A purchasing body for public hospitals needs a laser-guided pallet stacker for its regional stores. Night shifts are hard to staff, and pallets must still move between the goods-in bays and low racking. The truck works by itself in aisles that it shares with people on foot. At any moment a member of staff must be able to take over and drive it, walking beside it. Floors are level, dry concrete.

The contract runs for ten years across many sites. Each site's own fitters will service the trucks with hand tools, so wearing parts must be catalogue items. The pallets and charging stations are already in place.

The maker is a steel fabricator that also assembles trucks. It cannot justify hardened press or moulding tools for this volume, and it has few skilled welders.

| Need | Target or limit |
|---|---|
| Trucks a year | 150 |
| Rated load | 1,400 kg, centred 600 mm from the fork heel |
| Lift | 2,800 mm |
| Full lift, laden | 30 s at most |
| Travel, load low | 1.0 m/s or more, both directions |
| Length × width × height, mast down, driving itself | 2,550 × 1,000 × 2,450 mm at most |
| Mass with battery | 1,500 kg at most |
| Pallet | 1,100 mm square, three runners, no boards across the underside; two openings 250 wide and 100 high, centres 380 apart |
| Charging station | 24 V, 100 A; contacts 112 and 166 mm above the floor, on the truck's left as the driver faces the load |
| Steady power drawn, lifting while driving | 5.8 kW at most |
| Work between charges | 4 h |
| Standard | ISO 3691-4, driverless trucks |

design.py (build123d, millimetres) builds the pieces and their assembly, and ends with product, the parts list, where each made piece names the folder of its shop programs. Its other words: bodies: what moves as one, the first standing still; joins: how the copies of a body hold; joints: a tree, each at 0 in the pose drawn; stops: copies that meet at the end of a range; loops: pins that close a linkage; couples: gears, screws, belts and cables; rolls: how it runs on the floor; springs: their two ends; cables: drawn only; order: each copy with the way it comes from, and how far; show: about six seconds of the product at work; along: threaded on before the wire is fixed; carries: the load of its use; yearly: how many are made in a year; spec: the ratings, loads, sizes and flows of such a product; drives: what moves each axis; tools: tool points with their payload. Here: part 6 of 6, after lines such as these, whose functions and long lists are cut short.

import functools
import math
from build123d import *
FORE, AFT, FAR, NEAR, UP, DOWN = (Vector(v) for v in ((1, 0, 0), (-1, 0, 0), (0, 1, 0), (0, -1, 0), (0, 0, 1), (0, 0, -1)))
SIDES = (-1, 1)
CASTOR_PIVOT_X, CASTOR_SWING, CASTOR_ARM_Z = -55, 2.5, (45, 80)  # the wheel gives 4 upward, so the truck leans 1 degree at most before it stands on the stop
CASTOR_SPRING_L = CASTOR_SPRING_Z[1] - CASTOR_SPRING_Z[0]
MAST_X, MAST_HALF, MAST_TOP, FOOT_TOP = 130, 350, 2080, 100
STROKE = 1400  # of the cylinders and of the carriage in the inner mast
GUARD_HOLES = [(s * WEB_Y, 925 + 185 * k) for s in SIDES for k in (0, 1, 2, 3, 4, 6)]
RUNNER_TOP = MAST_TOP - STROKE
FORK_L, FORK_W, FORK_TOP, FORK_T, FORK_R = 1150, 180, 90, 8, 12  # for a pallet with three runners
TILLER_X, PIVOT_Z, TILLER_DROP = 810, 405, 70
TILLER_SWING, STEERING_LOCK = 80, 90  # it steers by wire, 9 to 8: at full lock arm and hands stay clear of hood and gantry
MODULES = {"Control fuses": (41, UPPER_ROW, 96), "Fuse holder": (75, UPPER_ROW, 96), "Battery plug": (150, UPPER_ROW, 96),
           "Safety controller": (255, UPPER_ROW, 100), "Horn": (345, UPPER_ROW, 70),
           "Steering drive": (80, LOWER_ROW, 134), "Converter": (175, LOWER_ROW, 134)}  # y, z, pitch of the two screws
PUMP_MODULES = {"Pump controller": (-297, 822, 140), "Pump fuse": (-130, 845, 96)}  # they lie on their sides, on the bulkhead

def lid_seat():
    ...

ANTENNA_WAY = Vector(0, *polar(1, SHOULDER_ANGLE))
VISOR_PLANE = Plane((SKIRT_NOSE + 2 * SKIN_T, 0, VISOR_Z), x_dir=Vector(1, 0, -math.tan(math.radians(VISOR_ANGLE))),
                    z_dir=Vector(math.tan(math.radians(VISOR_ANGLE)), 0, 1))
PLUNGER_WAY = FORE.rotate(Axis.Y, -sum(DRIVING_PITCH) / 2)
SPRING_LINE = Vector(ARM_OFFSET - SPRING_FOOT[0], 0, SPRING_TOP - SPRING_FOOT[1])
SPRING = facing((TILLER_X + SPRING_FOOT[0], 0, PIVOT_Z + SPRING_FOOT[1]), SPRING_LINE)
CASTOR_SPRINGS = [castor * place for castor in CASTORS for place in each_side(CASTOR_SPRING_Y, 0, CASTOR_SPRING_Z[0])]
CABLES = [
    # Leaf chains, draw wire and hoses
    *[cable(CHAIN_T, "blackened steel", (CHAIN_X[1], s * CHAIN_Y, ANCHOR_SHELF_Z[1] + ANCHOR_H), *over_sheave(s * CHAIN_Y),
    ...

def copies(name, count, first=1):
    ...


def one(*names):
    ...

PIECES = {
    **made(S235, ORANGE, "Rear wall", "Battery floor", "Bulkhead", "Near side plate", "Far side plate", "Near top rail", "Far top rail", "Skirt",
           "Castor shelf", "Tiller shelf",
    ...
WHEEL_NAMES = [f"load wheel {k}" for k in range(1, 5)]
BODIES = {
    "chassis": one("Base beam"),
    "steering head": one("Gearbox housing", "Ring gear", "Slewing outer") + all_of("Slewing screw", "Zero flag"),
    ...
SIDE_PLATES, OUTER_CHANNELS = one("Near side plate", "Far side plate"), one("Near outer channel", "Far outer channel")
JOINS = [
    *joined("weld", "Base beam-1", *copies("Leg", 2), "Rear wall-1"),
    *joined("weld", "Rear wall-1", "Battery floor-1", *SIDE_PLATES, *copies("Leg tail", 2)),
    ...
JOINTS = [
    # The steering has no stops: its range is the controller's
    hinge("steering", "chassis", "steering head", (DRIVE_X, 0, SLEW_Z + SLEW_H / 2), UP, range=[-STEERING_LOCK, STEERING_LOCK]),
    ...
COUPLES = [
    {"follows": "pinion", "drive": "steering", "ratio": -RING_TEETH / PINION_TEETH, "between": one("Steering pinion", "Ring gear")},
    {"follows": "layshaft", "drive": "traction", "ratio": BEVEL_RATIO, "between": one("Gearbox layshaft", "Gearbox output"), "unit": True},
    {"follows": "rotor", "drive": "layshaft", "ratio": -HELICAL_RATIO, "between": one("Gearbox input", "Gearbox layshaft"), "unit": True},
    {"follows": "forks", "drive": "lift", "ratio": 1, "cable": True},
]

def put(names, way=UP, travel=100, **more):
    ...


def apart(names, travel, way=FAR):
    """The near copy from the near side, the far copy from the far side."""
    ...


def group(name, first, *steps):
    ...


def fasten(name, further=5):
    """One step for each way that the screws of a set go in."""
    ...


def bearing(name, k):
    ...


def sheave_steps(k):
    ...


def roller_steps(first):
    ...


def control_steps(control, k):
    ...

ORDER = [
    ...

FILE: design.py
    # Mast and carriage
    group("outer mast", "Mast foot-1", put(OUTER_CHANNELS), put(copies("Tie block", 2), FORE), put("Mid tie-1", FORE), *apart(copies("Mast cheek", 2), 40),
          put("Top tie-1", FORE),
          put([*copies("Mast switch", 2), "Travel switch-1"], FORE, 60), *fasten("Mast switch screw")),
    {"put": ["@outer mast"], "path": [[0, 0, 5], [-300, 0, 0]]}, put(copies("Mast washer", 4), UP, 20), put(copies("Mast washer", 4, 5), AFT, 20),
    *fasten("Foot bolt"), *fasten("Tie screw"), put(copies("Duct grommet", 2) + ["Duct grommet-7"], AFT, 25),
    *apart([[f"Mast button case-{k}", f"Mast button-{k}"] for k in (1, 2)], 60), *fasten("Mast button screw"),
    put("Height encoder-1"), *fasten("Height encoder screw"),
    *[{"put": [f"Cylinder barrel-{k}", f"Cylinder rod-{k}"], "path": [[0, 0, 30], [-200, 0, 0]]} for k in (1, 2)],
    *[group(f"fork {k}", f"Fork-{k}", put(copies("Fork stiffener", 2, 2 * k - 1), DOWN, 60), put(f"Fork nose-{k}", AFT)) for k in (1, 2)],
    *[group(f"anchor {k}", f"Chain anchor-{k}", put(f"Anchor nut-{k}", DOWN, 70)) for k in range(1, 5)],
    group("carriage", "Heel bar-1", put("Carriage plate-1"), put(copies("Carriage runner", 2), FORE), put(copies("Heel rib", 2), FORE),
          put("Anchor bar-1", FORE, 160), put("Carriage tie-1", UP, 130), put("@fork 1", AFT), put("@fork 2", AFT),
          put(copies("Roller stub", 2, 5), NEAR, 30), put(copies("Roller stub", 2, 7), FAR, 30), *roller_steps(5), put(copies("Tip sensor", 2), DOWN, 40),
          *fasten("Tip sensor screw"),
          put(copies("Heel switch", 2), FORE, 80), put("Junction box-1"), *fasten("Junction screw"), put("Wire end-1", DOWN, 15), put("@anchor 1"),
          put("@anchor 2"), put(copies("Anchor nut", 2, 5), DOWN, 40)),
    *sheave_steps(1), *sheave_steps(2),
    group("inner mast", "Mast head-1", put(copies("Sheave lug", 4), DOWN), put(copies("Inner channel", 2), DOWN), put("Inner tie-1", FORE),
          put(copies("Roller stub", 2), NEAR, 30), put(copies("Roller stub", 2, 3), FAR, 30), *roller_steps(1), put("@sheave 1", DOWN, 110),
          put("@sheave 2", DOWN, 110),
          *apart(copies("Sheave pin", 2), 75), *apart(copies("Sheave washer", 2), 15, NEAR), *fasten("Sheave screw"), put("Mast magnet-1", FORE, 20),
          *fasten("Magnet screw"), put("@carriage", DOWN, RUNNER_TOP)),
    put("@inner mast", UP, MAST_TOP), *fasten("Rod screw"),
    put("Anchor shelf-1", FORE, 120), *fasten("Shelf bolt"), put(copies("U bolt", 2), AFT, 130),
    put(copies("U bolt nut", 4), FORE, 20),
    *[{"put": [f"@anchor {k}"], "path": [[0, 0, 47], [-150, 0, 0]]} for k in (3, 4)], put(copies("Anchor nut", 2, 7), DOWN, 40),
    put("Cable gland-1", UP, 15),
    # Pump, electrics and battery
    put(copies("Duct grommet", 4, 3) + ["Window liner-1"], FORE, 25),
    {"put": one("Pump block", "Pump motor", "Oil tank", "Lowering valve", "Holding valve", "Load sensor"), "path": [[2, 0, 0], [0, 0, 118], [450, 0, 0]]},
    *fasten("Pump screw"), {"put": ["Lower terminal box-1"], "path": [[2, 0, 0], [0, 0, 20], [450, 0, 0]]}, *fasten("Terminal screw"),
    group("controller plate", "Controller plate-1", put(one("Traction controller", *MODULES) + copies("Contactor", 3), FORE, 30), *fasten("Module screw"),
          put(copies("Board standoff", 4), FORE, 15), put("Output board-1", FORE, 20), *fasten("Board screw")),
    put("@controller plate", UP, 400), *fasten("Plate screw"), put(one(*PUMP_MODULES), FORE, 450), *fasten("Pump module screw"),
    put("Duct grommet-8", FORE, 25),
    put("Charging plate-1", NEAR, 30), *fasten("Charger screw"), put(copies("Charging strip", 2), NEAR, 30), *fasten("Strip screw"), *fasten("Strip stud"),
    put(copies("Strip sleeve", 2), FAR, 50), put(copies("Strip lug", 2), FAR, 20), put(copies("Strip washer", 2), FAR, 20), put(copies("Strip nut", 2), FAR, 15),
    put("Battery-1", UP, 800), put(copies("Battery clamp", 2), UP, 120), *fasten("Battery screw"),
    put(copies("Guard spacer", len(GUARD_HOLES)), FORE, 40), put("Mast guard-1", FORE, 60), put(copies("Guard washer", len(GUARD_HOLES)), FORE, 10),
    *fasten("Guard screw"),
    # Gantry
    group("panel", "Control panel-1", put(one("Screen", "Screen glass"), FORE, 50), put(copies("Screen nut", 4), AFT, 20), put("Stop collar-1", FORE, 20),
          put(one("Stop button", "Speaker") + copies("Push button", 3), FORE, 60), put(copies("Ring nut", 5), AFT, 50)),
    group("gantry", "Gantry back-1", put(copies("Upright", 2), FORE), put("Gantry arch-1", FORE, 140), put("Gantry face-1", FORE), put("Gantry cap-1"),
          put("Panel rim-1", FORE), *apart(copies("Button plate", 2), 20),
          *apart(copies("Stop guard", 2), 20), *apart(copies("Side button", 2), 60), *apart(copies("Ring nut", 2, 6), 40, NEAR),
          put(one("Navigation computer", "Ethernet switch", "Upper terminal box"), FORE, 170), *fasten("Computer screw", 160),
          put(copies("Panel standoff", 4), FORE, 40), put("@panel", FORE, 60), *fasten("Panel screw"), put(one("Lidar", "Lidar window"), UP, 30),
          *fasten("Lidar screw"),
          put("Beacon-1", FORE, 30), *fasten("Beacon screw"), put("Antenna-1", (0, -ANTENNA_WAY.Y, ANTENNA_WAY.Z), 30), put("Antenna-2", ANTENNA_WAY, 30)),
    put("@gantry", UP, 480), *fasten("Gantry screw"),
    # The tiller's bearing is built and set on the bench; then covers and tiller. Hood and lid come off forward, under the gantry
    group("yoke", "Yoke disc-1", put("Tiller spindle-1", DOWN, 30), put(copies("Yoke lug", 2)), *apart(copies("Pivot bush", 2), 20),
          put("Tiller switch-1", UP, 30), *fasten("Tiller switch screw"),
          put("Tiller dome-1", UP, 120), *fasten("Dome screw")),
    group("tiller bearing", "Tiller housing-1", put(bearing("Tiller bearing", 1), DOWN, 30), put(bearing("Tiller bearing", 2), UP, 30),
          *[put(name, UP, 20) for name in ("Friction washer-1", "Wave spring-1", "Friction washer-2")],
          put("@yoke", UP, 130), put("Lock nut-1", DOWN, 30), put(one("Angle sensor", "Angle sensor ring"), DOWN, 40), *fasten("Angle sensor screw")),
    put("@tiller bearing", UP, 140), *fasten("Housing screw"),
    *apart(one("Near wing", "Far wing"), 50), put(copies("Wing washer", 2), NEAR, 10), put(copies("Wing washer", 2, 3), FAR, 10), *fasten("Wing screw"),
    group("hood", "Hood-1", *control_steps("Battery gauge-1", 1), *control_steps("Key switch-1", 2)),
    put(copies("Cover saddle", 4), UP, 30), put(copies("Cowl standoff", 2), UP, 20), put(copies("Hood pad", 4), UP, 20), put("Cowl-1", UP, 200),
    {"put": ["@hood"], "path": [[0, 0, 175], [400, 0, 0]]},
    put(copies("Hood washer", 4), UP, 20), *fasten("Hood screw"),
    group("lid", "Battery lid-1", put("Lid pull-1", Plane(lid_seat()).z_dir, 40)), {"put": ["@lid"], "path": [[0, 0, 95], [0, -22, 0], [700, 0, 0]]},
    group("tiller", "Tiller arm-1", *apart(copies("Arm cheek", 2), 20), put("Neck block-1", UP, 50), put(one("Gas spring rod", "Gas spring tube"), DOWN, 170),
          put("Upper spring pin-1", FAR, 60),
          put("Rear head shell-1", AFT, 60),
          put(one("Tiller module", "Belly button") + copies("Head button", 3) + copies("Butterfly", 2) + copies("Tiller grip", 2), FORE, 120),
          put("Front head shell-1", FORE, 130),
          *fasten("Neck screw", 20), *fasten("Grip screw", 20), put("Belly pad-1", PLUNGER_WAY, 60), *fasten("Pad screw", 10)),
    put("@tiller", (1, 0, 1), 150), put("Pivot pin-1", NEAR, 100), put("Pivot washer-1", FAR, 50), *fasten("Pivot screw", 90),
    put("Lower spring pin-1", FAR, 90), *apart(copies("Dome plug", 2), 15),
    # Bumper and low sensors
    put("Nose shield-1", FORE, 60), *fasten("Shield screw"), put(["Skirt grommet-1", *copies("Shield grommet", 2)], FORE, 15),
    group("bumper", "Bumper band-1", put("Bumper deck-1", UP, 50), put(copies("Bumper hanger", 2), UP, 50), put("Edge rail-1", DOWN, 50),
          *fasten("Rail screw")),
    put("@bumper", FORE, 750), *fasten("Band screw"), *fasten("Hanger screw"), put("Safety edge-1", FORE, 950),
    put(one("Safety scanner", "Scanner window")), *fasten("Scanner screw"),
    group("visor", "Visor-1", put("Obstacle camera-1", VISOR_PLANE.z_dir, 30), *fasten("Camera screw")),
    put("@visor", UP, 120), *fasten("Visor screw"),
]

product = {
    "name": "Laser-guided pallet stacker",
    "yearly": 150,
    "pieces": PIECES,
    "bodies": BODIES,
    "joins": JOINS,
    "joints": JOINTS,
    "couples": COUPLES,
    "loops": [{"between": ["spring tube", "tiller"], "at": SPRING.position + SPRING_LINE, "axis": FAR}],
    "stops": [
        *[{"joint": "tiller swivel", "at": s * TILLER_SWING, "between": one("Yoke disc", "Stop block")} for s in SIDES],
        *[{"joint": "tiller pitch", "at": angle, "between": one("Arm cheek", "Lower spring pin")} for angle in (0, TILLER_DROP)],
        {"joint": "forks", "at": STROKE, "between": one("Carriage runner", "Mast head")},
        *[{"joint": f"castor arm {k}", "at": angle, "between": [f"Castor arm-{k}", f"Castor fork-{k}"]} for k in (1, 2) for angle in (0, CASTOR_SWING)],
    ],
    "springs": [{"copy": f"Castor spring-{k + 1}", "from": [f"castor arm {k // 2 + 1}", place.position],
                 "to": [f"castor {k // 2 + 1}", place.position + UP * CASTOR_SPRING_L]} for k, place in enumerate(CASTOR_SPRINGS)],
    "drives": [
        # 5 N m x 28 x 0.9; 3000 rpm / 28 is 1.29 m/s
        {"joint": "traction", "by": one("Traction stator", "Traction rotor"), "rated": 125, "peak": 300, "speed": 640, "brake": True, "with": "steering"},
        # 1.27 N m x 215.25 x 0.85
        {"joint": "steering", "by": one("Steering motor", "Steering output"), "rated": 230, "peak": 580, "speed": 84},
        # two bores of 40 at 13.5 MPa, and at the relief's 15 MPa; 8.3 l/min. Its brake is the check valve, which traps the oil
        {"joint": "lift", "by": one("Cylinder barrel", "Cylinder rod"), "rated": 33900, "peak": 37700, "speed": 55, "brake": True},
    ],
    "tools": [{"on": "Fork-1", "at": [-600, 0, FORK_TOP], "payload_kg": 1400}],
    "carries": [{"on": copies("Fork", 2), "newtons": 13730}],
    "rolls": {"along": FORE, "driven_by": "traction",
              "wheels": [["traction", "Drive tyre-1"], *zip(WHEEL_NAMES, copies("Load wheel", 4)),
                         *[[f"castor wheel {k}", f"Castor wheel-{k}"] for k in (1, 2)]]},
    "cables": CABLES,  # the rails, drivers and inputs are listed above CABLES
    "order": ORDER,
    "show": [
        {"move": {"traction": -300}, "seconds": 1.2},
        {"move": {"lift": STROKE}, "seconds": 2},
        {"move": {"lift": 100}, "seconds": 1.5},
        {"move": {"traction": 0}, "seconds": 1.2},
        {"move": {"steering": 60, "tiller pitch": 50, "tiller swivel": 30}, "seconds": 1},
        {"move": {"steering": 0, "tiller pitch": 0, "tiller swivel": 0, "lift": 0}, "seconds": 1},
    ],
    "spec": {"grams": 1250000, "size": [2290, 900, 2190], "volts": 24, "watts": 5800},
}
